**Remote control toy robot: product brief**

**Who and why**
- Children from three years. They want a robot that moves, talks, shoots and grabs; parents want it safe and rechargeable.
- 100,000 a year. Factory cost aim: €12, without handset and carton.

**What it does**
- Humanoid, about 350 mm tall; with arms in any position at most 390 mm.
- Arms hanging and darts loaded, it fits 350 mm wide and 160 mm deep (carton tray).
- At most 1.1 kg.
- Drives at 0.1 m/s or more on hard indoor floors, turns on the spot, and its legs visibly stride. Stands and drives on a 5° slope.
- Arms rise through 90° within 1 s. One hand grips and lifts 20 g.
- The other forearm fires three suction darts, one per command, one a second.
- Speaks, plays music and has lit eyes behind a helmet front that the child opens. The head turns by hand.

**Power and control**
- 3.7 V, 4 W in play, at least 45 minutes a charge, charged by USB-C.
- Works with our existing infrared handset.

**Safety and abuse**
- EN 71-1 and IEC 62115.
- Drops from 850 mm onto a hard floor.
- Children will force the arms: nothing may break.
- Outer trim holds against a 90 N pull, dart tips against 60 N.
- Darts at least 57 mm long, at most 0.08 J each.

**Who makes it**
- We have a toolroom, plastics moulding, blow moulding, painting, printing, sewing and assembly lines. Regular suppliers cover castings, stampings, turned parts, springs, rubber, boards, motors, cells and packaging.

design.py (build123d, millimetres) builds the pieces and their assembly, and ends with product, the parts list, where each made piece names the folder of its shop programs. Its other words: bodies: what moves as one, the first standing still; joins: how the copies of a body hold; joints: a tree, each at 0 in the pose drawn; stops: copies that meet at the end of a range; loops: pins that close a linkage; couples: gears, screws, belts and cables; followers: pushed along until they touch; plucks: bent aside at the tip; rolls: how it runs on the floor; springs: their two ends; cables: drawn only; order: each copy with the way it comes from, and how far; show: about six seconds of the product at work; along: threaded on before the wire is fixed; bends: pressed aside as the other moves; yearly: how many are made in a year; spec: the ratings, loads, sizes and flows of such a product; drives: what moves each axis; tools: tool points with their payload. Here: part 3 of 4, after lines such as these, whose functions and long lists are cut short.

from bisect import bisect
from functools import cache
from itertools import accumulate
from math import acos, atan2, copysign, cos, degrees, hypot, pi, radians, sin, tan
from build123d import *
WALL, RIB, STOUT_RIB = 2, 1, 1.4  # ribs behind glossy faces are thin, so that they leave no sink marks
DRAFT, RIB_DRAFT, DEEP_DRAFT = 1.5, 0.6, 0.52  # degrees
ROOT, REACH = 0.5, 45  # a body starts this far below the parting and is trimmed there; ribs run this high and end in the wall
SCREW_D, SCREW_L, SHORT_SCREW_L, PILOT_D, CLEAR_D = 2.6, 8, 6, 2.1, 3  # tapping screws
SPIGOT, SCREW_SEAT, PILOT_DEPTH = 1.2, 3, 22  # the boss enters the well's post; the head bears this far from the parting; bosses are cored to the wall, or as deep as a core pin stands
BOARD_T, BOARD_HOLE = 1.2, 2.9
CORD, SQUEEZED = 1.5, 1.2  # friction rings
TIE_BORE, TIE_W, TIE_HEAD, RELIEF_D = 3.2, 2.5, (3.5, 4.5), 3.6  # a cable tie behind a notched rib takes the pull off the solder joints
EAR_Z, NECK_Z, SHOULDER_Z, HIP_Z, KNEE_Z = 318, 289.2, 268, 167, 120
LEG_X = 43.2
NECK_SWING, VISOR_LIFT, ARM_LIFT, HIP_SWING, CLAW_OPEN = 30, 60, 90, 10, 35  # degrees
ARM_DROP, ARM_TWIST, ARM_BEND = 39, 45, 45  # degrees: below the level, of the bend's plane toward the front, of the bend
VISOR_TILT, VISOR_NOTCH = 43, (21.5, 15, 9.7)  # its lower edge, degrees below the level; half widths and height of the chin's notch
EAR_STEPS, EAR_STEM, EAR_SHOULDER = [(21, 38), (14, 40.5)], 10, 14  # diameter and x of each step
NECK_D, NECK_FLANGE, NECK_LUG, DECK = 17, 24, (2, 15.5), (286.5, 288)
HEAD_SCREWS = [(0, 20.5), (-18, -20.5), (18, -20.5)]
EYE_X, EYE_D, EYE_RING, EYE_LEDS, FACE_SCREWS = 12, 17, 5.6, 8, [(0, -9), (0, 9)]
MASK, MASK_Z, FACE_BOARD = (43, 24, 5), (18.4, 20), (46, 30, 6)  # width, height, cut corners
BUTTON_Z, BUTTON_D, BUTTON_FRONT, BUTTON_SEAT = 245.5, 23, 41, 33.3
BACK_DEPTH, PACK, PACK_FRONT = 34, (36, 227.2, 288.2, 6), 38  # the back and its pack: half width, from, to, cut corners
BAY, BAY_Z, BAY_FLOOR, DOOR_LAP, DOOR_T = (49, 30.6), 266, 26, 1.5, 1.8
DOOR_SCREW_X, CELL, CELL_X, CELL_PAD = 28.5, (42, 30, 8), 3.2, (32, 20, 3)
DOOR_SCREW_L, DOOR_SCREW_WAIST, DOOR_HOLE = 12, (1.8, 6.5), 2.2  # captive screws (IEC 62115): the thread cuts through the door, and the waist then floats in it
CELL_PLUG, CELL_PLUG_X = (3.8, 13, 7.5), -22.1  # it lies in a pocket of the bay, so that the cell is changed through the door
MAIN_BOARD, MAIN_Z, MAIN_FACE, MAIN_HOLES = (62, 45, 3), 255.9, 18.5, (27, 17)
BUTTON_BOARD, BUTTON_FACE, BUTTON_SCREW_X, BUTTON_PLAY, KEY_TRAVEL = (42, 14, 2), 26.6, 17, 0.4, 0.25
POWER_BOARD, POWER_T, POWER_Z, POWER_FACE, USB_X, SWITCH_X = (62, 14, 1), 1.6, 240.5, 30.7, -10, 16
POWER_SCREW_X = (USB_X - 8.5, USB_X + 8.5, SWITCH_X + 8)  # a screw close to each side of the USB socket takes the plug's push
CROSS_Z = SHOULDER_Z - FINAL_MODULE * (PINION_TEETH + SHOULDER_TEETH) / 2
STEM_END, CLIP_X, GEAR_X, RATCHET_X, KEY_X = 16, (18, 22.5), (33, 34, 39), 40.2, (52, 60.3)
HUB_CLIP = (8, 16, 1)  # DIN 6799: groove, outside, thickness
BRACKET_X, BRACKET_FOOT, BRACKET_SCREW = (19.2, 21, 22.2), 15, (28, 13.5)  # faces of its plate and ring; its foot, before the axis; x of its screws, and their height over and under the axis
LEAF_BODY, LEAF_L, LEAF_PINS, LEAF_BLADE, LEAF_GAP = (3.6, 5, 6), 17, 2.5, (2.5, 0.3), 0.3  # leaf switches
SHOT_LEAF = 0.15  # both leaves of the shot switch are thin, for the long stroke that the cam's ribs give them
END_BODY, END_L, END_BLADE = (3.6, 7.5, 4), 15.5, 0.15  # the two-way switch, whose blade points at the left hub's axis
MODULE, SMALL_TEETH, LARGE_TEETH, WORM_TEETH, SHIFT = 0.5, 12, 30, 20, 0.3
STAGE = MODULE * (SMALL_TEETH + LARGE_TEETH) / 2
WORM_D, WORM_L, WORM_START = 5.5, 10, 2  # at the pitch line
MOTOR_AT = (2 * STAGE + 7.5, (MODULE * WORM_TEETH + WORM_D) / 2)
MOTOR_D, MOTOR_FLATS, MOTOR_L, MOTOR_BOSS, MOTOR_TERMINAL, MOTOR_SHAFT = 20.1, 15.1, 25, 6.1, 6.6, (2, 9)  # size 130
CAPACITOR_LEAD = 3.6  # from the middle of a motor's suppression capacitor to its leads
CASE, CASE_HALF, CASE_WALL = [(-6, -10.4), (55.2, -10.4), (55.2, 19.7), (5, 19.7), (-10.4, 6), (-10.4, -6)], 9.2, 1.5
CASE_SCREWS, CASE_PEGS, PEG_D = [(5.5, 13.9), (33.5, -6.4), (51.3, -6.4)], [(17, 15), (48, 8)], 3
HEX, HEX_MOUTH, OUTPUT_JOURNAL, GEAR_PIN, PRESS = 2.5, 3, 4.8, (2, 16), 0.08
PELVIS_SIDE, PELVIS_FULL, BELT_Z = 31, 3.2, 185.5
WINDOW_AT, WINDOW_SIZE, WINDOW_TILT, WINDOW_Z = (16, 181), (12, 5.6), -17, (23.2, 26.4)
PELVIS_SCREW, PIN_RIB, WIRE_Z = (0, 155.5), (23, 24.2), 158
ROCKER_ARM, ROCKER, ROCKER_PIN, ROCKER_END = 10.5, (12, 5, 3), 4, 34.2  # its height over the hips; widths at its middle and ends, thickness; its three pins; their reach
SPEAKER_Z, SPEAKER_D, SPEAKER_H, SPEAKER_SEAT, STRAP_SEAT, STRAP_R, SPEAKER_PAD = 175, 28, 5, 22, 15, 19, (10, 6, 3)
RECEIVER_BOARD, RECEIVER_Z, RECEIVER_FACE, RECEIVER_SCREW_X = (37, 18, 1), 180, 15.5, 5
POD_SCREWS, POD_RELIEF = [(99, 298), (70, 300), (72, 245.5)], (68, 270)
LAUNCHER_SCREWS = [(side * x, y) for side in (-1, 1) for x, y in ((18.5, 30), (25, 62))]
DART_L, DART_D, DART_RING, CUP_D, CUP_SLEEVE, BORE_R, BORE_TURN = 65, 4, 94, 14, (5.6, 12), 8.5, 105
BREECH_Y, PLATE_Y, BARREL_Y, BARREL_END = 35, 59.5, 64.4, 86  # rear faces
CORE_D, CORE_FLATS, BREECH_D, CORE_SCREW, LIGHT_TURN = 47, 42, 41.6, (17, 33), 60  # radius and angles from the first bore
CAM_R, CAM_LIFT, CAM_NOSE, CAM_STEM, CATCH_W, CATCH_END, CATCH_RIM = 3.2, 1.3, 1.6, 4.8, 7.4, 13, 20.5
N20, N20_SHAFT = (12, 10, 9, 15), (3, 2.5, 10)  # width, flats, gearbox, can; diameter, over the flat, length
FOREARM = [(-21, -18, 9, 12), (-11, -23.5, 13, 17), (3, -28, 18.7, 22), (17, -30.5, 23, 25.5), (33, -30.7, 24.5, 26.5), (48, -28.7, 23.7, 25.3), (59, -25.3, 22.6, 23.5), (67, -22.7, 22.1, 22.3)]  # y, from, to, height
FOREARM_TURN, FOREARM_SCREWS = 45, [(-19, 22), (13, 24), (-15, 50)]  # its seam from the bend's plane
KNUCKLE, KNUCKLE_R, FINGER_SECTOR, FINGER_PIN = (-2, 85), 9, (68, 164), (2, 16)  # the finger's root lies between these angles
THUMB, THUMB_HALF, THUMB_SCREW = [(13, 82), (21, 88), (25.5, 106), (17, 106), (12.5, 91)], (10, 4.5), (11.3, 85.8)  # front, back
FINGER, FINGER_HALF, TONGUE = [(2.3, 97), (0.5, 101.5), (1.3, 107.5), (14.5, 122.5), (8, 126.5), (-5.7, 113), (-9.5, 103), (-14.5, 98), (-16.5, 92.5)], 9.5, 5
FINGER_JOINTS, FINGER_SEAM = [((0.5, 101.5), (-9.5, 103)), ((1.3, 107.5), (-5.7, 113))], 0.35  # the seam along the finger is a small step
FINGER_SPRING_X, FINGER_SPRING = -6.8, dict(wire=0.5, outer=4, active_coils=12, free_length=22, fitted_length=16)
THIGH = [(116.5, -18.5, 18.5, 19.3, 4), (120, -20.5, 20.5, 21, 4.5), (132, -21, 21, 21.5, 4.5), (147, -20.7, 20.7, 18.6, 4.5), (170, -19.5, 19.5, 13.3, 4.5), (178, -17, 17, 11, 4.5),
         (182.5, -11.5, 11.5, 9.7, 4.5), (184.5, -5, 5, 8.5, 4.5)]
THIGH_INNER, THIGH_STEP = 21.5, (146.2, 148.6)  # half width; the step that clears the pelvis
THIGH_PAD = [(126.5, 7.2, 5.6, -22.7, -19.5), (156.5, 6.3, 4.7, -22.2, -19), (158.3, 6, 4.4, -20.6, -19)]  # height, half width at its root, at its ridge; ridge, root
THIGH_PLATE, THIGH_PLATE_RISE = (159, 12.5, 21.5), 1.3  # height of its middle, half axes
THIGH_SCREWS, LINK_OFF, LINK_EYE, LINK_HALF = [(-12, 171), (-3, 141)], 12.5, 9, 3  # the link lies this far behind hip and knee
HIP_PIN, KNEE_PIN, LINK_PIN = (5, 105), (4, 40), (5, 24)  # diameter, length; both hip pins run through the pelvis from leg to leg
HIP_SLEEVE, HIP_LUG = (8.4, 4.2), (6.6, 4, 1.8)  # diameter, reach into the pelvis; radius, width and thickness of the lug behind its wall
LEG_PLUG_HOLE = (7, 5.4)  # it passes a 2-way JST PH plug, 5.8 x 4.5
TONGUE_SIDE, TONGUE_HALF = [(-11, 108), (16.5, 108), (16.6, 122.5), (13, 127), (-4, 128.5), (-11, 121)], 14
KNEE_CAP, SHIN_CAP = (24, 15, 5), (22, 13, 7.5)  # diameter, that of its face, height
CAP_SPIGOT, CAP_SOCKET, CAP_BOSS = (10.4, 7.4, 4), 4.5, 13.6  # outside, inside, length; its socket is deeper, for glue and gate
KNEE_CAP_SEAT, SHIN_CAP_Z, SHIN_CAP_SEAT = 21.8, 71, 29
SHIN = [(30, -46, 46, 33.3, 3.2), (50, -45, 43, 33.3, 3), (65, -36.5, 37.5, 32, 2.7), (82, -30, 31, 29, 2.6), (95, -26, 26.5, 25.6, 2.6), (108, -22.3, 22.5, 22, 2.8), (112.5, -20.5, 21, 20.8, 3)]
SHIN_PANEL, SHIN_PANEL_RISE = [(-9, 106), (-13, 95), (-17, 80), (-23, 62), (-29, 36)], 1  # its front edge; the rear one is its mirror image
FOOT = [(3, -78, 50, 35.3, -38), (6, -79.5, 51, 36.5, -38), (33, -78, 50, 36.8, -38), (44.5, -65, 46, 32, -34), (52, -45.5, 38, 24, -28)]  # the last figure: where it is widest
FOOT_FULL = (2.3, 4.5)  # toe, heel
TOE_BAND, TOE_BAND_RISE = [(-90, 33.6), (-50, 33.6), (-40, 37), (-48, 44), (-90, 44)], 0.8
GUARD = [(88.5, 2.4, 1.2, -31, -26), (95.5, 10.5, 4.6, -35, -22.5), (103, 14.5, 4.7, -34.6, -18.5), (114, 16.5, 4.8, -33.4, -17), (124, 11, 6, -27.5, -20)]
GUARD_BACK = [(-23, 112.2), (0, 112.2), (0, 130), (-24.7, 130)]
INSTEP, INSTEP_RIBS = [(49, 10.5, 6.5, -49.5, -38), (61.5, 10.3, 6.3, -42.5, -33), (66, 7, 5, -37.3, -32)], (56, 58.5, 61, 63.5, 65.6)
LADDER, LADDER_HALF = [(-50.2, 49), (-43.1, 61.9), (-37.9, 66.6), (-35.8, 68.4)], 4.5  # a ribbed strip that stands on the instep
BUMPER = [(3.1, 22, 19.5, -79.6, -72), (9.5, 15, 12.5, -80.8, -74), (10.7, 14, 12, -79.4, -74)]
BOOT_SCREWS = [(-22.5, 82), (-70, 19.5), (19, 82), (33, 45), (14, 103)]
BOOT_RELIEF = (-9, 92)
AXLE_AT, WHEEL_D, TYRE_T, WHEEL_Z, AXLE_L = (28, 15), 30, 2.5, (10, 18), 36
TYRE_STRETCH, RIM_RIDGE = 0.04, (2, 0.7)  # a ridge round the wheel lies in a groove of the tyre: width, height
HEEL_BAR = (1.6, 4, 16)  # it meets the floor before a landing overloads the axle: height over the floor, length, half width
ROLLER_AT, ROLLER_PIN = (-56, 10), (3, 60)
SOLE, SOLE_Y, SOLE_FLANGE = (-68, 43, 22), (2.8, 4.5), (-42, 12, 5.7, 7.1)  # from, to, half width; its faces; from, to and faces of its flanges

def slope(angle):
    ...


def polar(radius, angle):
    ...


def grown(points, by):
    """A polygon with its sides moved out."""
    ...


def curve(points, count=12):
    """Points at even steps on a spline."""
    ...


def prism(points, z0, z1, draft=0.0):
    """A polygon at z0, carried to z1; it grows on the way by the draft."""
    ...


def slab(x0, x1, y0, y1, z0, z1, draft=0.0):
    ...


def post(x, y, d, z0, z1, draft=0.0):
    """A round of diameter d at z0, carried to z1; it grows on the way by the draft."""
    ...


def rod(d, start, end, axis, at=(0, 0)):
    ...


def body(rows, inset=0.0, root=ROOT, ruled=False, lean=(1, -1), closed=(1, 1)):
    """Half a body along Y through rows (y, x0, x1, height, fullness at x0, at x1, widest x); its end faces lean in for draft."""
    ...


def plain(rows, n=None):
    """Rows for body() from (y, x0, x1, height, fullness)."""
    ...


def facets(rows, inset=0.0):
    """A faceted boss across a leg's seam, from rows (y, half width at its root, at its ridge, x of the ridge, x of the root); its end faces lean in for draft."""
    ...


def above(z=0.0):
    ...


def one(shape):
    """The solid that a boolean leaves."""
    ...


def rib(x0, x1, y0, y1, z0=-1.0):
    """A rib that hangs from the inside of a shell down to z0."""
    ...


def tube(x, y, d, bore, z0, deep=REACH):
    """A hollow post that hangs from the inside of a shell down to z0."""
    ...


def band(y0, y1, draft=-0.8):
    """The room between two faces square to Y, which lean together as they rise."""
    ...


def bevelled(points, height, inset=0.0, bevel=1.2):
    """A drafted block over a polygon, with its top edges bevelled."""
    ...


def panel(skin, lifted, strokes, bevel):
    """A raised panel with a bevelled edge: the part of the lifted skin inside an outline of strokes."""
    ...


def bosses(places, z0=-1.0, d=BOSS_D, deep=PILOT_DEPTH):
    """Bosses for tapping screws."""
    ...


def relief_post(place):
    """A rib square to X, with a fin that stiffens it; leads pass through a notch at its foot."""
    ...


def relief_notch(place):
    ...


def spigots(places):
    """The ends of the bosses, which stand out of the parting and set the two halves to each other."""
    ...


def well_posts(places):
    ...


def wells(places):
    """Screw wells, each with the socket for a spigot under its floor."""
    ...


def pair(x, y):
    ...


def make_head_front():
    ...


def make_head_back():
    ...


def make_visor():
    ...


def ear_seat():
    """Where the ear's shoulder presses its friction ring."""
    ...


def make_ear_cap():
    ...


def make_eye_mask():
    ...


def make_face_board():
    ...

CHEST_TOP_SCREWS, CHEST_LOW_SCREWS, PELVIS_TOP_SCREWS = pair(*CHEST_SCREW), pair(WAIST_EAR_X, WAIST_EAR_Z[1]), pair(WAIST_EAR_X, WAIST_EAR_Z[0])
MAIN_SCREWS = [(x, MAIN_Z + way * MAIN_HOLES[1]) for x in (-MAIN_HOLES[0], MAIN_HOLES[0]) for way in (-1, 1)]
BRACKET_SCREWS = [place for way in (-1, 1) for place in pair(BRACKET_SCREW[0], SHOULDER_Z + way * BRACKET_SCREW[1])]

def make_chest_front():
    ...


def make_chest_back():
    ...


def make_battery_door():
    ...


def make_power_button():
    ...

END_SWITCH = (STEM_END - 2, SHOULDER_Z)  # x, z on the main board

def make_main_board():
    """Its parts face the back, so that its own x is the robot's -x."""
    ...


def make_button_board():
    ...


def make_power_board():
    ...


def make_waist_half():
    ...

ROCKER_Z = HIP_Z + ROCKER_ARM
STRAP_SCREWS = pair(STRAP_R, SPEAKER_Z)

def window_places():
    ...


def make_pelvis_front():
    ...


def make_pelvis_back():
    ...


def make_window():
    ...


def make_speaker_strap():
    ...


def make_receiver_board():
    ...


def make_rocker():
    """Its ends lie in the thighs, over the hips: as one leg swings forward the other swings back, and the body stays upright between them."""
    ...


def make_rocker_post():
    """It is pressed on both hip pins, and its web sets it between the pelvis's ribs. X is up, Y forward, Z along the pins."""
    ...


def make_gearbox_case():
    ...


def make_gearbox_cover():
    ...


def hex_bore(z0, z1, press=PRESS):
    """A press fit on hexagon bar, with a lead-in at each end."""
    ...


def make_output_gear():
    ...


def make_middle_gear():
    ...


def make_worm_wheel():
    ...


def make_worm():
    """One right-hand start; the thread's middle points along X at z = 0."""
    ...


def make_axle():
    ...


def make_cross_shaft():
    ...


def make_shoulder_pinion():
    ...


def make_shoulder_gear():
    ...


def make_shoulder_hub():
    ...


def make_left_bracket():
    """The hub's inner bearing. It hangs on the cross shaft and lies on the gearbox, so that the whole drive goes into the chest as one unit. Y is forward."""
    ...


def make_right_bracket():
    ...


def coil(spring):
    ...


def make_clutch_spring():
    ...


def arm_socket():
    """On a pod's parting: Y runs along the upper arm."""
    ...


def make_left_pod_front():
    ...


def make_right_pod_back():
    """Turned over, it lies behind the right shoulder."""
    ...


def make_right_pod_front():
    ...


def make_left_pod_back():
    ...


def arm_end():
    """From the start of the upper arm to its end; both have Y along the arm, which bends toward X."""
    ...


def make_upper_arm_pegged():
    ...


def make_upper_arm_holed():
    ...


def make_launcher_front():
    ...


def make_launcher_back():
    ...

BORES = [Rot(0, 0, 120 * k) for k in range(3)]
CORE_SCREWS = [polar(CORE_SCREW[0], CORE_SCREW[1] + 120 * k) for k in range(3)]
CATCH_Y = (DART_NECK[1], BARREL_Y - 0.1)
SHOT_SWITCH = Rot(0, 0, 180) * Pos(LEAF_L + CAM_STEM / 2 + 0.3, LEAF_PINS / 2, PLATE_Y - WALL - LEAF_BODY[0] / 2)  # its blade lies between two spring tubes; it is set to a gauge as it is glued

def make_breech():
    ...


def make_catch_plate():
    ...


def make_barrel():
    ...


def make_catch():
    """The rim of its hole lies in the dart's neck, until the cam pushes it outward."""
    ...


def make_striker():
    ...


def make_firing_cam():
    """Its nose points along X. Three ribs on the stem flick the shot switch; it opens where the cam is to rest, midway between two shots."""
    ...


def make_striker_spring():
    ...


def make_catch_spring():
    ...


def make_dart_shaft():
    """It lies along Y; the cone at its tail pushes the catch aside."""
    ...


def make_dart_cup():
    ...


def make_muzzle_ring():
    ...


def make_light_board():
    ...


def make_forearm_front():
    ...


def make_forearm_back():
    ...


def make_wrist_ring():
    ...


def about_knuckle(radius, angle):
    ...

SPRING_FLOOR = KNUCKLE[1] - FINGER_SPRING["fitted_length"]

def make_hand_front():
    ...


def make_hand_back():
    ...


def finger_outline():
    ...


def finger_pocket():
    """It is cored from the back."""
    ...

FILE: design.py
def make_finger():
    first, last = FINGER_SECTOR
    heel = (FINGER_SPRING_X - 1.5, KNUCKLE[1])  # the spring presses here
    tongue = [KNUCKLE, about_knuckle(KNUCKLE_R + 1, first), *[about_knuckle(KNUCKLE_R + 1, angle) for angle in (100, 132, last)], about_knuckle(KNUCKLE[0] - heel[0], last), heel]
    with BuildPart() as finger:
        add(one(bevelled(finger_outline(), FINGER_HALF) & above()))
        add(prism(grown(finger_outline(), -FINGER_SEAM), 0, -FINGER_HALF, -1))
        add(finger_pocket(), mode=Mode.SUBTRACT)
        for way in (-1, 1):
            add([prism(tongue, 0, way * TONGUE / 2, -1), post(*KNUCKLE, 5.4, 0, way * TONGUE / 2, -1)])
        add(post(*KNUCKLE, FINGER_PIN[0] + 0.26, -TONGUE / 2, TONGUE / 2, -RIB_DRAFT), mode=Mode.SUBTRACT)
        for a, b in FINGER_JOINTS:
            along = Vector(b) - Vector(a)
            add(Plane((*a, FINGER_HALF), x_dir=(0, 0, 1), z_dir=along) * prism([(-0.7, 0), (0.2, -0.7), (0.2, 0.7)], -1, along.length + 1), mode=Mode.SUBTRACT)
    return finger.part


def make_finger_spring():
    return coil(FINGER_SPRING)


# ======== Legs

@cache
def thigh_skin(inset, outer):
    if outer:
        return body(plain(THIGH), inset)
    (low, high), narrow = THIGH_STEP, LEG_X - PELVIS_SIDE - 0.5
    rows = [(y, x0, x1, THIGH_INNER - 1.8 * (y < KNEE_Z), n) for y, x0, x1, _, n in THIGH]
    step = [(low - (high - low) / 2, THIGH_INNER + 5), (high, narrow), (200, narrow), (200, 30)]
    return one(body(plain(rows), inset) - Plane.YZ * prism(grown(step, inset), -40, 40))


def thigh_plate():
    y, wide, high = THIGH_PLATE
    oval = [(wide * x, y + high * v) for x, v in (polar(1, 22.5 * k) for k in range(17))]
    return panel(thigh_skin(0, True), body(plain(THIGH), -THIGH_PLATE_RISE), [oval[:9], oval[8:]], 1)


def knee_boss(draft):
    return post(0, KNEE_Z, CAP_BOSS + 0.1 * draft, TONGUE_HALF + 0.3, KNEE_CAP_SEAT, draft)


def cap_socket(y, seat):
    return post(0, y, CAP_SPIGOT[0] + 0.02, seat - CAP_SOCKET, REACH, RIB_DRAFT)


def knee_socket():
    """A ring round the closed end of the knee pin's bore."""
    return one(cap_socket(KNEE_Z, KNEE_CAP_SEAT).cut(post(0, KNEE_Z, CAP_SPIGOT[1] - 0.02, KNEE_CAP_SEAT - CAP_SOCKET, KNEE_CAP_SEAT, -RIB_DRAFT)))


def thigh_notches():
    """The mouth for the boot's tongue, and the blind bore that keeps the knee's pin in."""
    front, back = TONGUE_SIDE[0][0] - 2.5, TONGUE_SIDE[2][0] + 1.1
    return [slab(front, back, KNEE_Z - 10, KNEE_Z + 1, -1, TONGUE_HALF + 0.3, -1), post(0, KNEE_Z, KNEE_PIN[0] + 0.2, TONGUE_HALF, KNEE_PIN[1] / 2 + 0.3, -RIB_DRAFT)]


def thigh_shell(outer, inside):
    rim = post(0, KNEE_Z, KNEE_CAP[0], KNEE_CAP_SEAT, KNEE_CAP_SEAT - 3, 2).cut(post(0, KNEE_Z, KNEE_CAP[0] - 3, KNEE_CAP_SEAT, KNEE_CAP_SEAT - 3, -2))  # the cap's rim lies on it
    with BuildPart() as shell:
        add(thigh_skin(0, outer))
        add([facets(THIGH_PAD), knee_boss(-1), one(rim & band(KNEE_Z - 1.5, KNEE_Z + 20)), *([thigh_plate()] if outer else [])])
        add(above(), mode=Mode.INTERSECT)
        add(thigh_skin(WALL, outer).cut(knee_boss(1), *inside), mode=Mode.SUBTRACT)
        add([*thigh_notches(), knee_socket()], mode=Mode.SUBTRACT)
    return shell.part


@cache
def make_left_thigh_outer():
    with BuildPart() as shell:
        add(thigh_shell(True, [*bosses(THIGH_SCREWS), tube(0, HIP_Z, HIP_SLEEVE[0], HIP_PIN[0] + 0.25, 0.3)]))
        add(spigots(THIGH_SCREWS))
    return shell.part


HIP_FACE = LEG_X - PELVIS_SIDE  # the pelvis's side, from the leg's seam
SLEEVE_END = HIP_FACE + HIP_SLEEVE[1]


def hip_bores():
    """The sleeve's bore, and the window through which the core forms the underside of its lug."""
    (reach, wide, thick), d = HIP_LUG, HIP_SLEEVE[0]
    window = slab(-reach - 0.1, -d / 3, HIP_Z - wide / 2 - 0.1, HIP_Z + wide / 2 + 0.1, SLEEVE_END - thick, 0, 3.5)
    return [post(0, HIP_Z, HIP_PIN[0] + 0.1, SLEEVE_END, 0, DEEP_DRAFT), one(window.cut(post(0, HIP_Z, d - 0.2, SLEEVE_END, 0, -RIB_DRAFT)))]


def hip_holes():
    """The slot whose ends stop the leg's swing on the rear pin, the rocker's slot, and the cable's way."""
    swing, wall = HIP_SWING - degrees(0.17 / LINK_OFF), (HIP_FACE - 4, HIP_FACE + 1)
    with BuildSketch(Plane.XY.offset(wall[0])) as slots:
        with Locations((0, HIP_Z)):
            SlotArc(Edge.make_three_point_arc(*(polar(LINK_OFF, k * swing) for k in (-1, 0, 1))), HIP_PIN[0] + 0.4)
        with Locations((0, ROCKER_Z)):
            SlotCenterToCenter(0.6, ROCKER_PIN + 0.24, rotation=90)
        with Locations((0, WIRE_Z - 1.5)):
            RectangleRounded(*LEG_PLUG_HOLE, 1)
    return [Solid.extrude(face, (0, 0, wall[1] - wall[0])) for face in slots.sketch.faces()]

@cache
def make_right_thigh_inner():
    """Its sleeve reaches into the pelvis, and a lug behind the pelvis's wall keeps the leg on."""
    d, (reach, wide, thick) = HIP_SLEEVE[0], HIP_LUG
    with BuildPart() as shell:
        add(thigh_shell(False, well_posts(THIGH_SCREWS)))
        add([post(0, HIP_Z, d, 0, HIP_FACE - 1, RIB_DRAFT), post(0, HIP_Z, d + 3.6, HIP_FACE - 1, HIP_FACE - 0.05), post(0, HIP_Z, d, HIP_FACE - 0.05, SLEEVE_END, -RIB_DRAFT),
             slab(-reach, 0, HIP_Z - wide / 2, HIP_Z + wide / 2, SLEEVE_END - thick, SLEEVE_END, -1)])
        add([*wells(THIGH_SCREWS), *hip_bores(), *hip_holes()], mode=Mode.SUBTRACT)
    return shell.part


def make_right_thigh_outer():
    return make_left_thigh_outer().mirror(Plane.XY)


def make_left_thigh_inner():
    return make_right_thigh_inner().mirror(Plane.XY)


def make_leg_link():
    length = HIP_Z - KNEE_Z
    with BuildPart() as link:
        with BuildSketch():
            Rectangle(6, length)
            with Locations((0, -length / 2), (0, length / 2)):
                Circle(LINK_EYE / 2)
        extrude(amount=LINK_HALF, both=True, taper=1)
        add([slab(-1.4, 1.4, (LINK_EYE - length) / 2, (length - LINK_EYE) / 2, way, way * LINK_HALF, 2) for way in (-1, 1)], mode=Mode.SUBTRACT)
        add([post(0, way * length / 2, HIP_PIN[0] + 0.2, -LINK_HALF, LINK_HALF, -DEEP_DRAFT) for way in (-1, 1)], mode=Mode.SUBTRACT)
    return link.part


def make_hip_pin():
    return make_pin(*HIP_PIN)


def cap(size):
    wide, face, high = size[0] / 2, size[1] / 2, size[2]
    outside, inside, length = CAP_SPIGOT[0] / 2, CAP_SPIGOT[1] / 2, CAP_SPIGOT[2]
    with BuildPart() as part:
        with BuildSketch(Plane.XZ):
            Polygon((wide, 0), (wide - 0.05, 0.3 * high), (face, high), (face - 2, high), (face - 2.6, high - 1.2), (0, high - 1.2), (0, high - 2.7), (inside - 0.05, high - 2.7), (inside + 0.05, -length),
                    (outside - 0.35, -length), (outside - 0.04, 0.4 - length), (outside + 0.05, high - 2.7), (face - 0.3, high - 2.3), (wide - 1.5, 0.2 * high), (wide - 1.45, 0), align=None)
        revolve(axis=Axis.Z)
    return part.part


def make_knee_cap():
    return cap(KNEE_CAP)


def make_shin_cap():
    return cap(SHIN_CAP)


def foot(inset):
    return body([(y, x0, x1, half, *FOOT_FULL, widest) for y, x0, x1, half, widest in FOOT], inset, ruled=True, lean=(0.7, -1))


def tongue(inset):
    return prism(grown(TONGUE_SIDE, -inset), -0.3, TONGUE_HALF - inset, -1)


@cache
def boot_room(inset=WALL):
    neck = slab(TONGUE_SIDE[0][0] + inset + 0.5, TONGUE_SIDE[1][0] - inset - 0.5, SHIN[-1][0] - 7, SHIN[-1][0] + 2, -0.4, TONGUE_HALF - inset - 0.5, -1)
    guard = facets(GUARD[1:], inset).cut(prism(grown(GUARD_BACK, inset), -2, 20, 1))
    return one(foot(inset).fuse(body(plain(SHIN), inset, root=0.8), tongue(inset), neck, one(guard), facets(INSTEP[:2], inset + 0.5)))


def ladder():
    """The strip on the instep, with a V groove between each two rungs."""
    grooves = []
    for y in INSTEP_RIBS:
        a, b = next((Vector(a), Vector(b)) for a, b in zip(LADDER, LADDER[1:]) if y < b[1])
        place = Pos(a + (b - a) * ((y - a.Y) / (b.Y - a.Y))) * Rot(0, 0, degrees(atan2((b - a).Y, (b - a).X)))
        grooves.append(place * prism([(0, -0.5), (0.7, 0.4), (-0.7, 0.4)], -2, LADDER_HALF + 1, 0.8))
    return one(prism([*LADDER, *[(x + 1.6, y - 1) for x, y in LADDER[::-1]]], -1, LADDER_HALF, -1).cut(*grooves))


@cache
def boot_skin():
    lifted, front = body(plain(SHIN), -SHIN_PANEL_RISE, root=0.8), curve(SHIN_PANEL, 6)
    back, shin = [(-x, y) for x, y in front[::-1]], body(plain(SHIN), 0, root=0.8)
    side = panel(shin, lifted, [front, curve([front[-1], back[0]], 4), back, curve([back[-1], front[0]], 2)], 1)
    toe_band = one(foot(-TOE_BAND_RISE) & prism(TOE_BAND, -1, 40, -1))
    guard = facets(GUARD).cut(prism(GUARD_BACK, -2, 20, 1))
    (over, long, half), heel = HEEL_BAR, SOLE[1] + 0.5
    with BuildPart() as skin:
        add(foot(0))
        for shape in (shin, side, toe_band, tongue(0), guard, facets(INSTEP), ladder(), facets(BUMPER), slab(heel, heel + long, over, FOOT[0][0] + 1, -1, half, -1)):
            add(shape)
        add(above(), mode=Mode.INTERSECT)
    return skin.part


BOOT_PEGS = [(AXLE_AT[0] - u, AXLE_AT[1] + v) for u, v in CASE_PEGS]
LINK_FOOT = (LINK_OFF, KNEE_Z)
LEG_RELIEF = Pos(*BOOT_RELIEF) * Rot(0, 0, -90)


def boot_ribs():
    """Tubes locate the gearbox by its pegs; a shelf with two webs backs it over the axle, and takes the load of the wheels."""
    (start, end, _, top), shelf, corner = SOLE_FLANGE, AXLE_AT[1] + CASE[3][1] + 0.1, AXLE_AT[0] - CASE[3][0]
    backing = [rib(corner - 10, 55, shelf, shelf + RIB), *(rib(x, x + RIB, shelf + RIB / 2, shelf + 21) for x in (corner - 9.5, corner - RIB))]
    caps = [post(0, SHIN_CAP_Z, SHIN_CAP[0] + 3.6, SHIN_CAP_SEAT - 2.6, REACH, 2), post(0, SHIN_CAP_Z, CAP_BOSS, SHIN_CAP_SEAT - CAP_SOCKET - 1.5, REACH, 2)]
    return [*[tube(x, y, PEG_D + 2.6, PEG_D + 0.2, CASE_HALF + 0.1, 30) for x, y in BOOT_PEGS], *backing, tube(*ROLLER_AT, 6, ROLLER_PIN[0] + 0.3, WHEEL_Z[1] + 0.3, ROLLER_PIN[1] / 2 - WHEEL_Z[1]),
            post(0, KNEE_Z, 7.4, -1, REACH, RIB_DRAFT), post(*LINK_FOOT, 8, LINK_HALF + 0.2, REACH, RIB_DRAFT), *caps, rib(start, end, top + 0.25, top + 0.25 + RIB, SOLE[2] - 1), *relief_post(LEG_RELIEF)]


def boot_recesses():
    """Seats of the caps."""
    return [post(0, SHIN_CAP_Z, SHIN_CAP[0] + 0.3, SHIN_CAP_SEAT, REACH, 2), cap_socket(SHIN_CAP_Z, SHIN_CAP_SEAT), post(0, KNEE_Z, KNEE_CAP[0] + 1, KNEE_CAP_SEAT - 0.6, REACH, 2)]


def sole_outline(inset):
    """Its ends lean back from the boot's seam, where the halves of the mould shut."""
    (front, back, half), lean = SOLE, SOLE[2] * slope(3)
    return grown([(front, 0), (front + lean, -half), (back - lean, -half), (back, 0), (back - lean, half), (front + lean, half)], -inset)


def boot_notches():
    """The sole's opening, the slots for link and cable, and the bores of the knee's pins."""
    x, y = LINK_FOOT
    opening = Plane.XZ * prism(sole_outline(0), -SOLE_FLANGE[2] - 0.5, 0)
    return [opening, slab(x - 5.3, x + 8, y - 5.3, y + 10, -1, LINK_HALF + 0.3, -3.5), slab(-8.8, -4.2, KNEE_Z - 1, KNEE_Z + 12, -1, 3, -1), relief_notch(LEG_RELIEF),
            post(0, KNEE_Z, KNEE_PIN[0] + 0.38, -1, TONGUE_HALF + 1, -DEEP_DRAFT), post(x, y, LINK_PIN[0] + 0.2, LINK_HALF, LINK_PIN[1] / 2 + 0.2, -DEEP_DRAFT)]


@cache
def boot_shell():
    with BuildPart() as shell:
        add(boot_skin())
        add(boot_room().cut(*boot_ribs()), mode=Mode.SUBTRACT)
        add([*boot_recesses(), *boot_notches()], mode=Mode.SUBTRACT)
    return shell.part


@cache
def make_left_boot_outer():
    with BuildPart() as shell:
        add(boot_shell())
        add([one(boss & boot_room(WALL / 2) & above()) for boss in bosses(BOOT_SCREWS)])
        add(spigots(BOOT_SCREWS))
    return shell.part


@cache
def make_right_boot_inner():
    with BuildPart() as shell:
        add(boot_shell())
        add([one(well & boot_room(WALL / 2) & above()) for well in well_posts(BOOT_SCREWS)])
        add(wells(BOOT_SCREWS), mode=Mode.SUBTRACT)
    return shell.part


def make_right_boot_outer():
    return make_left_boot_outer().mirror(Plane.XY)


def make_left_boot_inner():
    return make_right_boot_inner().mirror(Plane.XY)


def make_sole():
    """X toward the back, Z up from the floor."""
    half, (low, high), (start, end, under, top) = SOLE[2] - 0.2, SOLE_Y, SOLE_FLANGE
    openings = [(AXLE_AT[0], 12.3), (ROLLER_AT[0], 9.2)]  # x, half length
    with BuildPart() as sole:
        add(prism(sole_outline(0.2), low, high))
        for way in (-1, 1):
            add([slab(start, end, *sorted((way * (half - 1.5), way * half)), high, under), slab(start, end, *sorted((way * (half - 1.5), way * (half + 1.7))), under, top)])
            add([slab(x - reach, x + reach, *sorted((way * (WHEEL_Z[0] - 2), way * (WHEEL_Z[1] + 2))), low, high) for x, reach in openings], mode=Mode.SUBTRACT)
    return sole.part


def ridged(r, play=0.0):
    """The seat of a tyre, from its inner face to its outer: (radius, place along the axle)."""
    wide, half, high = WHEEL_Z[1] - WHEEL_Z[0], RIM_RIDGE[0] / 2 + play, RIM_RIDGE[1]
    side = [(r - 0.04, 0), (r, wide / 2 - half), (r + high - 0.04, wide / 2 - half + 0.3)]
    return [*side, (r + high, wide / 2), *[(radius, wide - z) for radius, z in side[::-1]]]


def make_wheel():
    r, wide = WHEEL_D / 2 - TYRE_T, WHEEL_Z[1] - WHEEL_Z[0]
    with BuildPart() as wheel:
        with BuildSketch(Plane.XZ):
            Polygon((0, 0), *ridged(r), (r - 1.6, wide), (r - 1.7, WALL), (3.1, WALL), (3, wide), (0, wide), align=None)
        revolve(axis=Axis.Z)
        add(hex_bore(0, wide, PRESS / 2), mode=Mode.SUBTRACT)
    return wheel.part


def make_tyre():
    r, bore, wide = WHEEL_D / 2, (WHEEL_D / 2 - TYRE_T) * (1 - TYRE_STRETCH), WHEEL_Z[1] - WHEEL_Z[0]
    with BuildPart() as tyre:
        with BuildSketch(Plane.XZ):
            Polygon((r - 0.6, 0), (r - 0.06, 0.6), (r, wide / 2), (r - 0.06, wide - 0.6), (r - 0.6, wide), *ridged(bore, 0.1)[::-1], align=None)
        revolve(axis=Axis.Z)
    return tyre.part


def make_roller():
    """Its long hub meets that of its neighbour."""
    r, (start, end), bore = ROLLER_AT[1], WHEEL_Z, ROLLER_PIN[0] / 2 + 0.08
    with BuildPart() as roller:
        with BuildSketch(Plane.XZ):
            Polygon((bore + 0.18, 0.3), (2.9, 0.3), (3.05, start), (r, start), (r - 0.09, end - 0.6), (r - 0.6, end - 0.2), (r - 1.6, end - 0.2), (r - 1.7, start + WALL), (3.1, start + WALL), (3, end), (bore, end), align=None)
        revolve(axis=Axis.Z)
    return roller.part


# ======== Bought parts

def make_screw(length, waist=None):
    r = SCREW_D / 2
    shank = [(r - 0.4, -length), (r, 0.8 - length), (r, -waist[1]), (waist[0] / 2, -waist[1]), (waist[0] / 2, 0)] if waist else [(0.25, -length), (r, 2.1 - length), (r, 0)]
    with BuildPart() as screw:
        with BuildSketch(Plane.XZ):
            Polygon((0, -length), *shank, (2.45, 0), (2.45, 1.25), (1.65, 2.16), (0, 2.16), align=None)
        revolve(axis=Axis.Z)
        add([Rot(0, 0, angle) * slab(-1.3, 1.3, -0.3, 0.3, 1, 2.2) for angle in (0, 90)], mode=Mode.SUBTRACT)
    return screw.part


def make_pin(d, length):
    with BuildPart() as pin:
        Cylinder(d / 2, length, align=(Align.CENTER, Align.CENTER, Align.MIN))
        chamfer(pin.edges().filter_by(GeomType.CIRCLE), d / 10)
    return pin.part


def make_o_ring(bore):
    with BuildPart() as ring:
        Torus((bore + CORD) / 2, CORD / 2)
    return ring.part


def make_clip(groove, outside, thickness):
    """DIN 6799."""
    with BuildPart() as clip:
        with BuildSketch():
            Circle(outside / 2)
            Circle(groove / 2, mode=Mode.SUBTRACT)
            Rectangle(outside, 0.875 * groove, align=(Align.MIN, Align.CENTER), mode=Mode.SUBTRACT)
        extrude(amount=thickness)
    return clip.part


def make_cable_tie():
    with BuildPart() as tie:  # all four are drawn closed to the thickest bundle
        with BuildSketch():
            Circle(TIE_BORE / 2 + 1)
            with Locations((TIE_BORE / 2 + TIE_HEAD[0] / 2 + 0.2, 0)):
                Rectangle(*TIE_HEAD)
            Circle(TIE_BORE / 2, mode=Mode.SUBTRACT)
        extrude(amount=TIE_W)
    return tie.part


def motor_can(d, flats, z0, z1):
    return one(post(0, 0, d, z0, z1) & slab(-d, d, -flats / 2, flats / 2, z0, z1))


def make_motor():
    with BuildPart() as motor:
        add([motor_can(MOTOR_D, MOTOR_FLATS, -MOTOR_L, 0), post(0, 0, MOTOR_BOSS, -MOTOR_L - 1.5, 1.6)])
        add([slab(x - 0.2, x + 0.2, -1, 1, -MOTOR_L, -MOTOR_L - 3) for x in (-MOTOR_TERMINAL, MOTOR_TERMINAL)])
        add(post(0, 0, MOTOR_SHAFT[0] + 0.04, -2, 2), mode=Mode.SUBTRACT)
    return motor.part


def make_motor_shaft():
    with BuildPart() as shaft:
        add(post(0, 0, MOTOR_SHAFT[0], -2, MOTOR_SHAFT[1]))
    return shaft.part


def make_capacitor():
    """A ceramic disc that lies behind a motor; its leads lie along X, against the edges of the terminals."""
    with BuildPart() as capacitor:
        Cylinder(2.4, 2, align=(Align.CENTER, Align.CENTER, Align.MAX))
        fillet(capacitor.edges().filter_by(GeomType.CIRCLE), 0.7)
        for side in (-1, 1):
            add([Pos(0, 0, -1) * rod(0.5, -CAPACITOR_LEAD, 0, "Y", (side * 1.25, 0)), Pos(0, 0, -1) * rod(0.5, side * 0.9, side * (MOTOR_TERMINAL + 0.4), "X", (0, -CAPACITOR_LEAD))])
    return capacitor.part


def make_cell():
    with BuildPart() as cell:
        Box(*CELL)
        fillet(cell.edges().filter_by(Axis.X), 2)
    return cell.part


def make_cell_plug():
    with BuildPart() as plug:  # plug and socket, mated, are one block
        Box(*CELL_PLUG)
        chamfer(plug.edges().filter_by(Axis.Y), 0.4)
    return plug.part


def make_pad(size):
    with BuildPart() as pad:
        Box(*size)
    return pad.part


def leaf(y, z0, z1, width=LEAF_BLADE[0], thick=LEAF_BLADE[1]):
    return slab(-width / 2, width / 2, y - thick / 2, y + thick / 2, z0, z1)


def make_leaf_switch():
    (wide, long, high), y = LEAF_BODY, LEAF_PINS / 2
    with BuildPart() as switch:
        add([slab(-wide / 2, wide / 2, -long / 2, long / 2, 0, high), leaf(y, high, LEAF_L - 5, thick=SHOT_LEAF), leaf(y, 0, -3, 0.8), leaf(-y, 0, -3, 0.8)])
        add(slab(-0.6, 0.6, LEAF_GAP - y + SHOT_LEAF / 2, y, LEAF_L - 6.4, LEAF_L - 5.2))  # the contact
    return switch.part


def make_switch_blade():
    with BuildPart() as blade:
        add(leaf(-LEAF_PINS / 2, LEAF_BODY[2], LEAF_L, thick=SHOT_LEAF))
    return blade.part


def make_end_switch():
    (wide, long, high), end = END_BODY, END_L - 2.5
    with BuildPart() as switch:
        add([slab(-wide / 2, wide / 2, -long / 2, long / 2, 0, high), *(leaf(way * LEAF_PINS, 0, -3, 0.8) for way in (-1, 0, 1))])
        for way in (-1, 1):  # a leaf with its contact on each side of the blade
            add([leaf(way * LEAF_PINS, high, end), slab(-0.6, 0.6, way * (LEAF_GAP + END_BLADE / 2), way * LEAF_PINS, end - 1.4, end - 0.2)])
    return switch.part


def make_end_blade():
    with BuildPart() as blade:
        add(leaf(0, END_BODY[2], END_L, thick=END_BLADE))
    return blade.part


def make_gear_motor():
    wide, flats, gears, can = N20
    with BuildPart() as motor:
        add([slab(-wide / 2, wide / 2, -flats / 2, flats / 2, *plate) for plate in ((-1.5, 0), (-gears, 1 - gears))])
        add([post(way * (wide / 2 - 1.1), way * (1.1 - flats / 2), 2, 0.5 - gears, -0.5) for way in (-1, 1)])
        add([post(-1.8, -1.8, 5.8, 0.8 - gears, 4 - gears), post(0, 0, 4, 0, 0.8)])  # a middle gear, and the boss
        add([post(x, 0, d, -2, 2) for x, d in ((0, N20_SHAFT[0] + 0.06), (-4.5, 1.6), (4.5, 1.6))], mode=Mode.SUBTRACT)
        add([motor_can(wide, flats, -gears - can, -gears), post(0, 0, 5, -gears - can, -gears - can - 1)])
        add([slab(x - 0.2, x + 0.2, -0.9, 0.9, -gears - can, -gears - can - 3) for x in (-4, 4)])
    return motor.part


def make_gear_motor_shaft():
    d, flat, length = N20_SHAFT
    with BuildPart() as shaft:
        add(post(0, 0, d, -4.5, length))
        add(slab(-d, d, flat - d / 2, d, 1, length), mode=Mode.SUBTRACT)
        with BuildSketch(Plane.XY.offset(-4.5)):
            Circle(3.3)
            with PolarLocations(3.5, 22):
                Rectangle(0.9, 0.5)  # teeth of the last gear
        extrude(amount=2.8)
    return shaft.part


def make_speaker():
    """It faces +Z from z = 0: gasket, cone, basket and magnet."""
    r = SPEAKER_D / 2
    with BuildPart() as speaker:
        with BuildSketch(Plane.XZ):
            Polygon((0, -0.7), (4.9, -1.8), (r - 2.8, -0.4), (r - 2, -0.4), (r - 2, 0), (r, 0), (r, -1.1), (r - 2.3, -1.1), (r - 2.6, -3.1), (6.75, -3.1), (6.75, -SPEAKER_H), (0, -SPEAKER_H), align=None)
        revolve(axis=Axis.Z)
        add(slab(-2.6, 2.6, -10.7, -7, -3.1, -3.7))  # terminals
    return speaker.part


def make_key_switch():
    leg = [(2.7, 1), (2.7, 1.3), (3.7, 1.3), (3.7, 0.3), (4.5, 0.3), (4.5, 0), (3.4, 0), (3.4, 1)]
    with BuildPart() as switch:
        add([slab(-3, 3, -3, 3, 0, 3.1), slab(-2.85, 2.85, -2.85, 2.85, 3.1, 3.5)])
        add([post(x, y, 0.84, 3.5, 3.7) for x in (-2.28, 2.28) for y in (-2.28, 2.28)])
        add(post(0, 0, 3.7, 2.2, 4), mode=Mode.SUBTRACT)
        add([Rot(0, 0, turn) * Plane.XZ.offset(y).location * prism(leg, -0.35, 0.35) for turn in (0, 180) for y in (-2.25, 2.25)])
    return switch.part


def make_key_plunger():
    with BuildPart() as plunger:
        add(post(0, 0, 3.5, 2.7, 5))
        chamfer(plunger.faces().sort_by(Axis.Z)[-1].edges(), 0.15)
    return plunger.part


# ======== Places. Where there are two, the left one comes first.

SIDES = (1, -1)
FRONT = Plane.XZ.location
BACK = FRONT * Rot(0, 180, 0)
HEAD = FRONT * Pos(0, EAR_Z)
OVER = Rot(180, 0, 0)


def across(side, z, x=0, y=0):
    """Z points out to one side, X up."""
    return Plane((side * x, y, z), x_dir=(0, 0, 1), z_dir=(side, 0, 0)).location


def other_side(place):
    """The place of a piece on the right that is its own mirror image about XY."""
    plane, flip = Plane(place), lambda v: Vector(-v.X, v.Y, v.Z)
    return Plane(flip(plane.origin), x_dir=flip(plane.x_dir), z_dir=-flip(plane.z_dir)).location


def spot(place, x=0, y=0, z=0):
    return [round(v, 3) for v in (place * Pos(x, y, z)).position]


def heading(place, x=0, y=0, z=0):
    return [round(v, 5) for v in ((place * Pos(x, y, z)).position - place.position)]


LEFT_ARM = FRONT * arm_socket() * Rot(0, -ARM_TWIST, 0)
UPPER_ARMS = [LEFT_ARM, other_side(LEFT_ARM)]
HAND, GUN = (arm * arm_end() for arm in UPPER_ARMS)
FOREARM_SHELLS = HAND * Rot(0, FOREARM_TURN, 0)
WRIST = FOREARM_SHELLS * Rot(-90, 0, 0)
CORE = GUN * Rot(-90, 0, 0) * Rot(0, 0, BORE_TURN)
CAM = CORE * Rot(0, 0, 60)
BARRELS = [CORE * bore for bore in BORES]
HUBS = [across(side, SHOULDER_Z) for side in SIDES]
LEGS = [Plane.YZ.offset(side * LEG_X).location for side in SIDES]
OUTWARD = [LEGS[0], LEGS[1] * Rot(0, 180, 0)]
INWARD = [LEGS[0] * Rot(0, 180, 0), LEGS[1]]
GEARBOXES = [*(leg * Pos(*AXLE_AT) * Rot(0, 180, 0) for leg in LEGS), Plane((0, 0, CROSS_Z), x_dir=(0, 0, -1), z_dir=(1, 0, 0)).location]
MOTORS = [box * Plane((*MOTOR_AT, 0), x_dir=(0, 1, 0), z_dir=(-1, 0, 0)).location for box in GEARBOXES]
WHEELS = [box * turn * Pos(0, 0, WHEEL_Z[0]) for box in GEARBOXES[:2] for turn in (Pos(), OVER)]
ROLLERS = [leg * Pos(*ROLLER_AT) * turn for leg in LEGS for turn in (Pos(), OVER)]
END = Plane((END_SWITCH[0], -MAIN_FACE, END_SWITCH[1]), x_dir=(-1, 0, 0), z_dir=(0, 1, 0)).location
CAPACITORS = [*(motor * Pos(0, CAPACITOR_LEAD + 1.25, -MOTOR_L - 1.75) for motor in MOTORS), CORE * Pos(0, CAPACITOR_LEAD + 1.15, BREECH_Y - N20[2] - N20[3] - 1.5)]
SHOT = CORE * SHOT_SWITCH * Rot(0, -90, 0)
HIP_PINS = [across(1, HIP_Z, -HIP_PIN[1] / 2, y) for y in (0, LINK_OFF)]
TIES = [*(across(side, POD_RELIEF[1], POD_RELIEF[0] + RIB / 2 + 0.1) for side in SIDES), *(leg * LEG_RELIEF * Pos(RIB / 2 + 0.1, 0) * Rot(0, 90, 0) * Rot(0, 0, 90) for leg in LEGS)]
STRAP = FRONT * Pos(0, SPEAKER_Z, -STRAP_SEAT)
KEY = FRONT * Pos(0, BUTTON_Z, BUTTON_FACE)
CELL_AT = BACK * Pos(-CELL_X, BAY_Z, BAY_FLOOR + CELL[2] / 2)
CELL_PLUG_AT = BACK * Pos(-CELL_PLUG_X, BAY_Z - 1, BAY_FLOOR + CELL_PLUG[2] / 2)
DOOR = BACK * Pos(0, BAY_Z, PACK_FRONT - DOOR_T)
MAIN = FRONT * Pos(0, MAIN_Z, MAIN_FACE + BOARD_T) * Rot(0, 180, 0)
POWER = BACK * Pos(0, POWER_Z, POWER_FACE - POWER_T)
FACE = HEAD * Pos(0, 0, MASK_Z[0] - BOARD_T)
RECEIVER = FRONT * Pos(0, RECEIVER_Z, RECEIVER_FACE - BOARD_T)
LIGHTS = [WRIST * Pos(0, 0, FOREARM[-1][0]), CORE * Rot(0, 0, LIGHT_TURN) * Pos(0, 0, BARREL_Y + WALL)]

# Each gear stands so that its teeth lie in the gaps of the one before.
MIDDLE_TURN = 180 / SMALL_TEETH
WORM_WHEEL_TURN = 180 + 180 / SMALL_TEETH - MIDDLE_TURN * LARGE_TEETH / SMALL_TEETH
TOP_GAP = (WORM_WHEEL_TURN - 90) % (360 / WORM_TEETH) - 180 / WORM_TEETH
WORM_TURN = 180 - 360 * (MOTOR_AT[0] - WORM_START - 2 * STAGE + MODULE * WORM_TEETH / 2 * radians(TOP_GAP)) / (pi * MODULE)


def in_wells(frame, places, side=-1):
    """Screws in the wells of the half on that side of the parting."""
    return [frame * Pos(x, y, side * SCREW_SEAT) * (OVER if side < 0 else Pos()) for x, y in places]


def under(frame, places):
    """Screws that go up through a board or plate that lies on the frame."""
    return [frame * Pos(x, y) * OVER for x, y in places]


SCREWS = {
    "chest": in_wells(FRONT, CHEST_TOP_SCREWS + CHEST_LOW_SCREWS), "pelvis": in_wells(FRONT, [*PELVIS_TOP_SCREWS, PELVIS_SCREW]),
    "main board": under(FRONT * Pos(0, 0, MAIN_FACE), MAIN_SCREWS), "head": in_wells(HEAD, HEAD_SCREWS), "face board": under(FACE, FACE_SCREWS),
    "left pod": in_wells(FRONT, POD_SCREWS), "right pod": in_wells(BACK, POD_SCREWS, 1), "forearm": in_wells(FOREARM_SHELLS, FOREARM_SCREWS), "hand": in_wells(HAND, [THUMB_SCREW]),
    "launcher": in_wells(GUN, LAUNCHER_SCREWS, 1), "breech": under(CORE * Pos(0, 0, PLATE_Y - WALL), CORE_SCREWS),
    "left thigh": in_wells(LEGS[0], THIGH_SCREWS), "right thigh": in_wells(LEGS[1], THIGH_SCREWS, 1), "left boot": in_wells(LEGS[0], BOOT_SCREWS), "right boot": in_wells(LEGS[1], BOOT_SCREWS, 1),
    "strap": [FRONT * Pos(x, y, WALL - STRAP_SEAT) for x, y in STRAP_SCREWS], **{f"{name} gearbox": in_wells(box, CASE_SCREWS) for name, box in zip(("left", "right", "arm"), GEARBOXES)},
    "button board": under(KEY * Pos(0, 0, -BOARD_T), pair(BUTTON_SCREW_X, 0)), "receiver board": under(RECEIVER, pair(RECEIVER_SCREW_X, 0)),
    "brackets": under(FRONT * Pos(0, 0, BRACKET_FOOT - WALL + 2 * (BRACKET_SCREW[0] - BRACKET_X[0]) * slope(RIB_DRAFT)), BRACKET_SCREWS),
}
SHORT_SCREWS = {"power board": under(POWER, [(-x, 0) for x in POWER_SCREW_X])}
DOOR_SCREWS = {"door": [BACK * Pos(x, y, PACK_FRONT) for x, y in pair(DOOR_SCREW_X, BAY_Z)]}


def each(places, shape):
    return [place * shape for place in places]


if __name__ == "__main__":
    assembly = Compound(children=[
        FRONT * make_chest_front(),  # Chest front-1
        FRONT * make_chest_back(),  # Chest back-1
        FRONT * Pos(0, BUTTON_Z) * make_power_button(),  # Power button-1
        KEY * Pos(0, 0, -BOARD_T) * make_button_board(),  # Button board-1
        KEY * make_key_switch(),  # Key switch-1
        KEY * make_key_plunger(),  # Key plunger-1
        MAIN * make_main_board(),  # Main board-1
        POWER * make_power_board(),  # Power board-1
        CELL_AT * make_cell(),  # Cell-1
        DOOR * Pos(0, 0, -CELL_PAD[2] / 2) * make_pad(CELL_PAD),  # Cell pad-1
        CELL_PLUG_AT * make_cell_plug(),  # Cell plug-1
        DOOR * make_battery_door(),  # Battery door-1
        END * make_end_switch(),  # End switch-1
        END * make_end_blade(),  # End switch blade-1
        *each((FRONT, BACK), make_waist_half()),  # Waist half
        FRONT * make_pelvis_front(),  # Pelvis front-1
        FRONT * make_pelvis_back(),  # Pelvis back-1
        *each([FRONT * place * Pos(0, 0, WINDOW_Z[0]) for place in window_places()], make_window()),  # Window
        RECEIVER * make_receiver_board(),  # Receiver board-1
        BACK * Pos(0, SPEAKER_Z, SPEAKER_SEAT) * Rot(0, 0, 180) * make_speaker(),  # Speaker-1
        STRAP * make_speaker_strap(),  # Speaker strap-1
        STRAP * Pos(0, 0, -SPEAKER_PAD[2] / 2) * make_pad(SPEAKER_PAD),  # Speaker pad-1
        HEAD * make_head_front(),  # Head front-1
        HEAD * make_head_back(),  # Head back-1
        HEAD * Pos(0, 0, MASK_Z[0]) * make_eye_mask(),  # Eye mask-1
        FACE * make_face_board(),  # Face board-1
        Pos(0, 0, NECK_Z - SQUEEZED / 2) * make_o_ring(NECK_D),  # Neck ring-1
        HEAD * Rot(VISOR_TILT - 90, 0, 0) * make_visor(),  # Visor-1
        *each([across(side, EAR_Z) for side in SIDES], make_ear_cap()),  # Ear cap
        *each([across(side, EAR_Z, ear_seat() - SQUEEZED / 2) for side in SIDES], make_o_ring(EAR_STEM)),  # Ear ring
        *each(GEARBOXES, make_gearbox_case()),  # Gearbox case
        *each(GEARBOXES, make_gearbox_cover()),  # Gearbox cover
        *each(MOTORS, make_motor()),  # Motor
        *each(MOTORS, make_motor_shaft()),  # Motor shaft
        *each(CAPACITORS, make_capacitor()),  # Motor capacitor
        *each([motor * Pos(0, 0, WORM_START) * Rot(0, 0, WORM_TURN) for motor in MOTORS], make_worm()),  # Worm
        *each([box * Pos(2 * STAGE, 0) * Rot(0, 0, WORM_WHEEL_TURN) for box in GEARBOXES], make_worm_wheel()),  # Worm wheel
        *each([box * Pos(STAGE, 0) * Rot(0, 0, MIDDLE_TURN) for box in GEARBOXES], make_middle_gear()),  # Middle gear
        *each(GEARBOXES, make_output_gear()),  # Output gear
        *each([*(box * Pos(k * STAGE, 0, -GEAR_PIN[1] / 2) for box in GEARBOXES for k in (1, 2)), HAND * Pos(*KNUCKLE, -FINGER_PIN[1] / 2)], make_pin(*GEAR_PIN)),  # Small pin
        GEARBOXES[2] * make_cross_shaft(),  # Cross shaft-1

        *each([across(side, CROSS_Z) for side in SIDES], make_shoulder_pinion()),  # Shoulder pinion
        *each(HUBS, make_shoulder_hub()),  # Shoulder hub
        *each(HUBS, make_shoulder_gear()),  # Shoulder gear
        *each([hub * Pos(0, 0, CLIP_X[1] + HUB_CLIP[2]) for hub in HUBS], make_clutch_spring()),  # Clutch spring
        *each([hub * Pos(0, 0, x) * Rot(0, 0, turn) for x, turn in zip(CLIP_X[::-1], (0, 180)) for hub in HUBS], make_clip(*HUB_CLIP)),  # Clip
        HUBS[0] * make_left_bracket(),  # Left shoulder bracket-1
        HUBS[1] * make_right_bracket(),  # Right shoulder bracket-1
        FRONT * make_left_pod_front(),  # Left pod front-1
        FRONT * make_left_pod_back(),  # Left pod back-1
        FRONT * make_right_pod_front(),  # Right pod front-1
        BACK * make_right_pod_back(),  # Right pod back-1
        *each(UPPER_ARMS, make_upper_arm_pegged()),  # Pegged arm half
        *each(UPPER_ARMS, make_upper_arm_holed()),  # Holed arm half
        FOREARM_SHELLS * make_forearm_front(),  # Forearm front-1
        FOREARM_SHELLS * make_forearm_back(),  # Forearm back-1
        *each(LIGHTS, make_light_board()),  # Light board
        WRIST * make_wrist_ring(),  # Wrist ring-1
        HAND * make_hand_front(),  # Hand front-1
        HAND * make_hand_back(),  # Hand back-1
        HAND * make_finger(),  # Finger-1
        HAND * Pos(FINGER_SPRING_X, SPRING_FLOOR) * Rot(-90, 0, 0) * make_finger_spring(),  # Finger spring-1
        GUN * make_launcher_front(),  # Launcher front-1
        GUN * make_launcher_back(),  # Launcher back-1
        CORE * make_muzzle_ring(),  # Muzzle ring-1
        CORE * make_barrel(),  # Barrel-1
        CORE * make_catch_plate(),  # Catch plate-1
        CORE * make_breech(),  # Breech-1
        SHOT * make_leaf_switch(),  # Leaf switch-1
        SHOT * make_switch_blade(),  # Switch blade-1
        CAM * make_firing_cam(),  # Firing cam-1
        CORE * Pos(0, 0, BREECH_Y) * make_gear_motor(),  # Gear motor-1
        CAM * Pos(0, 0, BREECH_Y) * make_gear_motor_shaft(),  # Gear motor shaft-1
        *each(BARRELS, make_catch()),  # Catch
        *each([bore * Pos(CATCH_END, 0, sum(CATCH_Y) / 2) * Rot(0, 90, 0) for bore in BARRELS], make_catch_spring()),  # Catch spring
        *each([bore * Pos(BORE_R, 0) for bore in BARRELS], make_striker()),  # Striker
        *each([bore * Pos(BORE_R, 0, BREECH_Y + WALL) for bore in BARRELS], make_striker_spring()),  # Striker spring
        *each([bore * Pos(BORE_R, 0) * Rot(90, 0, 0) for bore in BARRELS], make_dart_shaft()),  # Dart shaft
        *each([bore * Pos(BORE_R, 0) for bore in BARRELS], make_dart_cup()),  # Dart cup
        *each(HIP_PINS, make_hip_pin()),  # Hip pin
        across(1, HIP_Z) * make_rocker_post(),  # Rocker post-1
        Pos(0, 0, ROCKER_Z) * make_rocker(),  # Rocker-1
        LEGS[0] * make_left_thigh_outer(),  # Left thigh outer-1
        LEGS[0] * make_left_thigh_inner(),  # Left thigh inner-1
        LEGS[1] * make_right_thigh_outer(),  # Right thigh outer-1
        LEGS[1] * make_right_thigh_inner(),  # Right thigh inner-1
        *each([leg * Pos(LINK_OFF, (HIP_Z + KNEE_Z) / 2) for leg in LEGS], make_leg_link()),  # Leg link
        *each([leg * Pos(0, KNEE_Z, -KNEE_PIN[1] / 2) for leg in LEGS], make_pin(*KNEE_PIN)),  # Knee pin
        *each([leg * Pos(*LINK_FOOT, -LINK_PIN[1] / 2) for leg in LEGS], make_pin(*LINK_PIN)),  # Link pin
        *each([face * Pos(0, KNEE_Z, KNEE_CAP_SEAT) for faces in zip(OUTWARD, INWARD) for face in faces], make_knee_cap()),  # Knee cap
        LEGS[0] * make_left_boot_outer(),  # Left boot outer-1
        LEGS[0] * make_left_boot_inner(),  # Left boot inner-1
        LEGS[1] * make_right_boot_outer(),  # Right boot outer-1
        LEGS[1] * make_right_boot_inner(),  # Right boot inner-1
        *each([face * Pos(0, SHIN_CAP_Z, SHIN_CAP_SEAT) for faces in zip(OUTWARD, INWARD) for face in faces], make_shin_cap()),  # Shin cap
        *each([Pos(side * LEG_X, 0) * Rot(0, 0, 90) for side in SIDES], make_sole()),  # Sole
        *each(GEARBOXES[:2], make_axle()),  # Axle
        *each(WHEELS, make_wheel()),  # Wheel
        *each(WHEELS, make_tyre()),  # Tyre
        *each([leg * Pos(*ROLLER_AT, -ROLLER_PIN[1] / 2) for leg in LEGS], make_pin(*ROLLER_PIN)),  # Roller pin
        *each(ROLLERS, make_roller()),  # Roller
        *each(TIES, make_cable_tie()),  # Cable tie
        *each([place for places in SCREWS.values() for place in places], make_screw(SCREW_L)),  # Screw
        *each([place for places in SHORT_SCREWS.values() for place in places], make_screw(SHORT_SCREW_L)),  # Short screw
        *each(DOOR_SCREWS["door"], make_screw(DOOR_SCREW_L, DOOR_SCREW_WAIST)),  # Door screw
    ])


# ======== The product

def numbered(name, groups):
    """The names of a screw's copies, by what they hold."""
    ends = [0, *accumulate(len(places) for places in groups.values())]
    return {group: [f"{name}-{k + 1}" for k in range(a, b)] for group, a, b in zip(groups, ends, ends[1:])}


screws = numbered("Screw", SCREWS) | numbered("Short screw", SHORT_SCREWS) | numbered("Door screw", DOOR_SCREWS)
POM, WHITE, SILVER, BLACK, NATURAL = "acetal (POM)", "white plastic", "silver paint", "black plastic", "#f0ead8 plastic"
HALVES = [f"{side} {part}" for side in ("Left", "Right") for part in ("pod front", "pod back", "thigh outer", "thigh inner", "boot outer", "boot inner")]
MADE = [
    ("ABS", WHITE, ["Chest front", "Chest back", "Battery door", "Pelvis front", "Pelvis back", "Speaker strap", "Head front", "Head back", *HALVES, "Forearm front", "Forearm back", "Hand front", "Hand back",
                    "Finger", "Launcher front", "Launcher back", "Leg link", "Sole", "Wheel"]),
    ("ABS", SILVER, ["Waist half", "Pegged arm half", "Holed arm half", "Knee cap", "Shin cap"]),
    ("ABS", BLACK, ["Ear cap", "Eye mask", "Barrel", "Catch plate", "Breech"]),
    ("ABS", NATURAL, ["Gearbox case", "Gearbox cover", "Left shoulder bracket", "Right shoulder bracket"]),
    ("PC", "#141416 plastic", ["Visor", "Power button"]), ("PC", "dark grey plastic", ["Window"]), ("PC", "clear", ["Muzzle ring", "Wrist ring"]),
    (POM, NATURAL, ["Worm wheel", "Output gear", "Shoulder hub", "Shoulder gear", "Catch", "Striker", "Roller", "Rocker"]), ("PA6", NATURAL, ["Worm", "Middle gear", "Shoulder pinion", "Firing cam", "Rocker post"]),
    ("PP", "#ff8a1e plastic", ["Dart shaft"]), ("TPE", "#ff5a14 plastic", ["Dart cup"]), ("TPE", "black rubber", ["Tyre"]),
    ("stainless steel 304", "stainless steel", ["Axle", "Cross shaft"]), ("steel C45", "zinc steel", ["Hip pin"]),
    ("spring steel", "spring steel", ["Clutch spring", "Finger spring", "Catch spring", "Striker spring"]),
    ("FR4", "green plastic", ["Main board", "Power board", "Button board", "Face board", "Receiver board"]), ("FR4", WHITE, ["Light board"]),
]
MOTOR_130, MOTOR_N20 = "small brushed DC motor 130, 3.7 V, 13000 rpm, knurled shaft", "micro metal gear motor N20, 3 V, 60 rpm"
TACT = "tactile switch 6 x 6 x 5, surface mount, 1.6 N"
LEAF, TWO_WAY = f"leaf switch {LEAF_L} mm, leaves {SHOT_LEAF} thick, normally open, 12 V 0.5 A", f"two-way leaf switch {END_L} mm, centre off, 12 V 0.1 A"
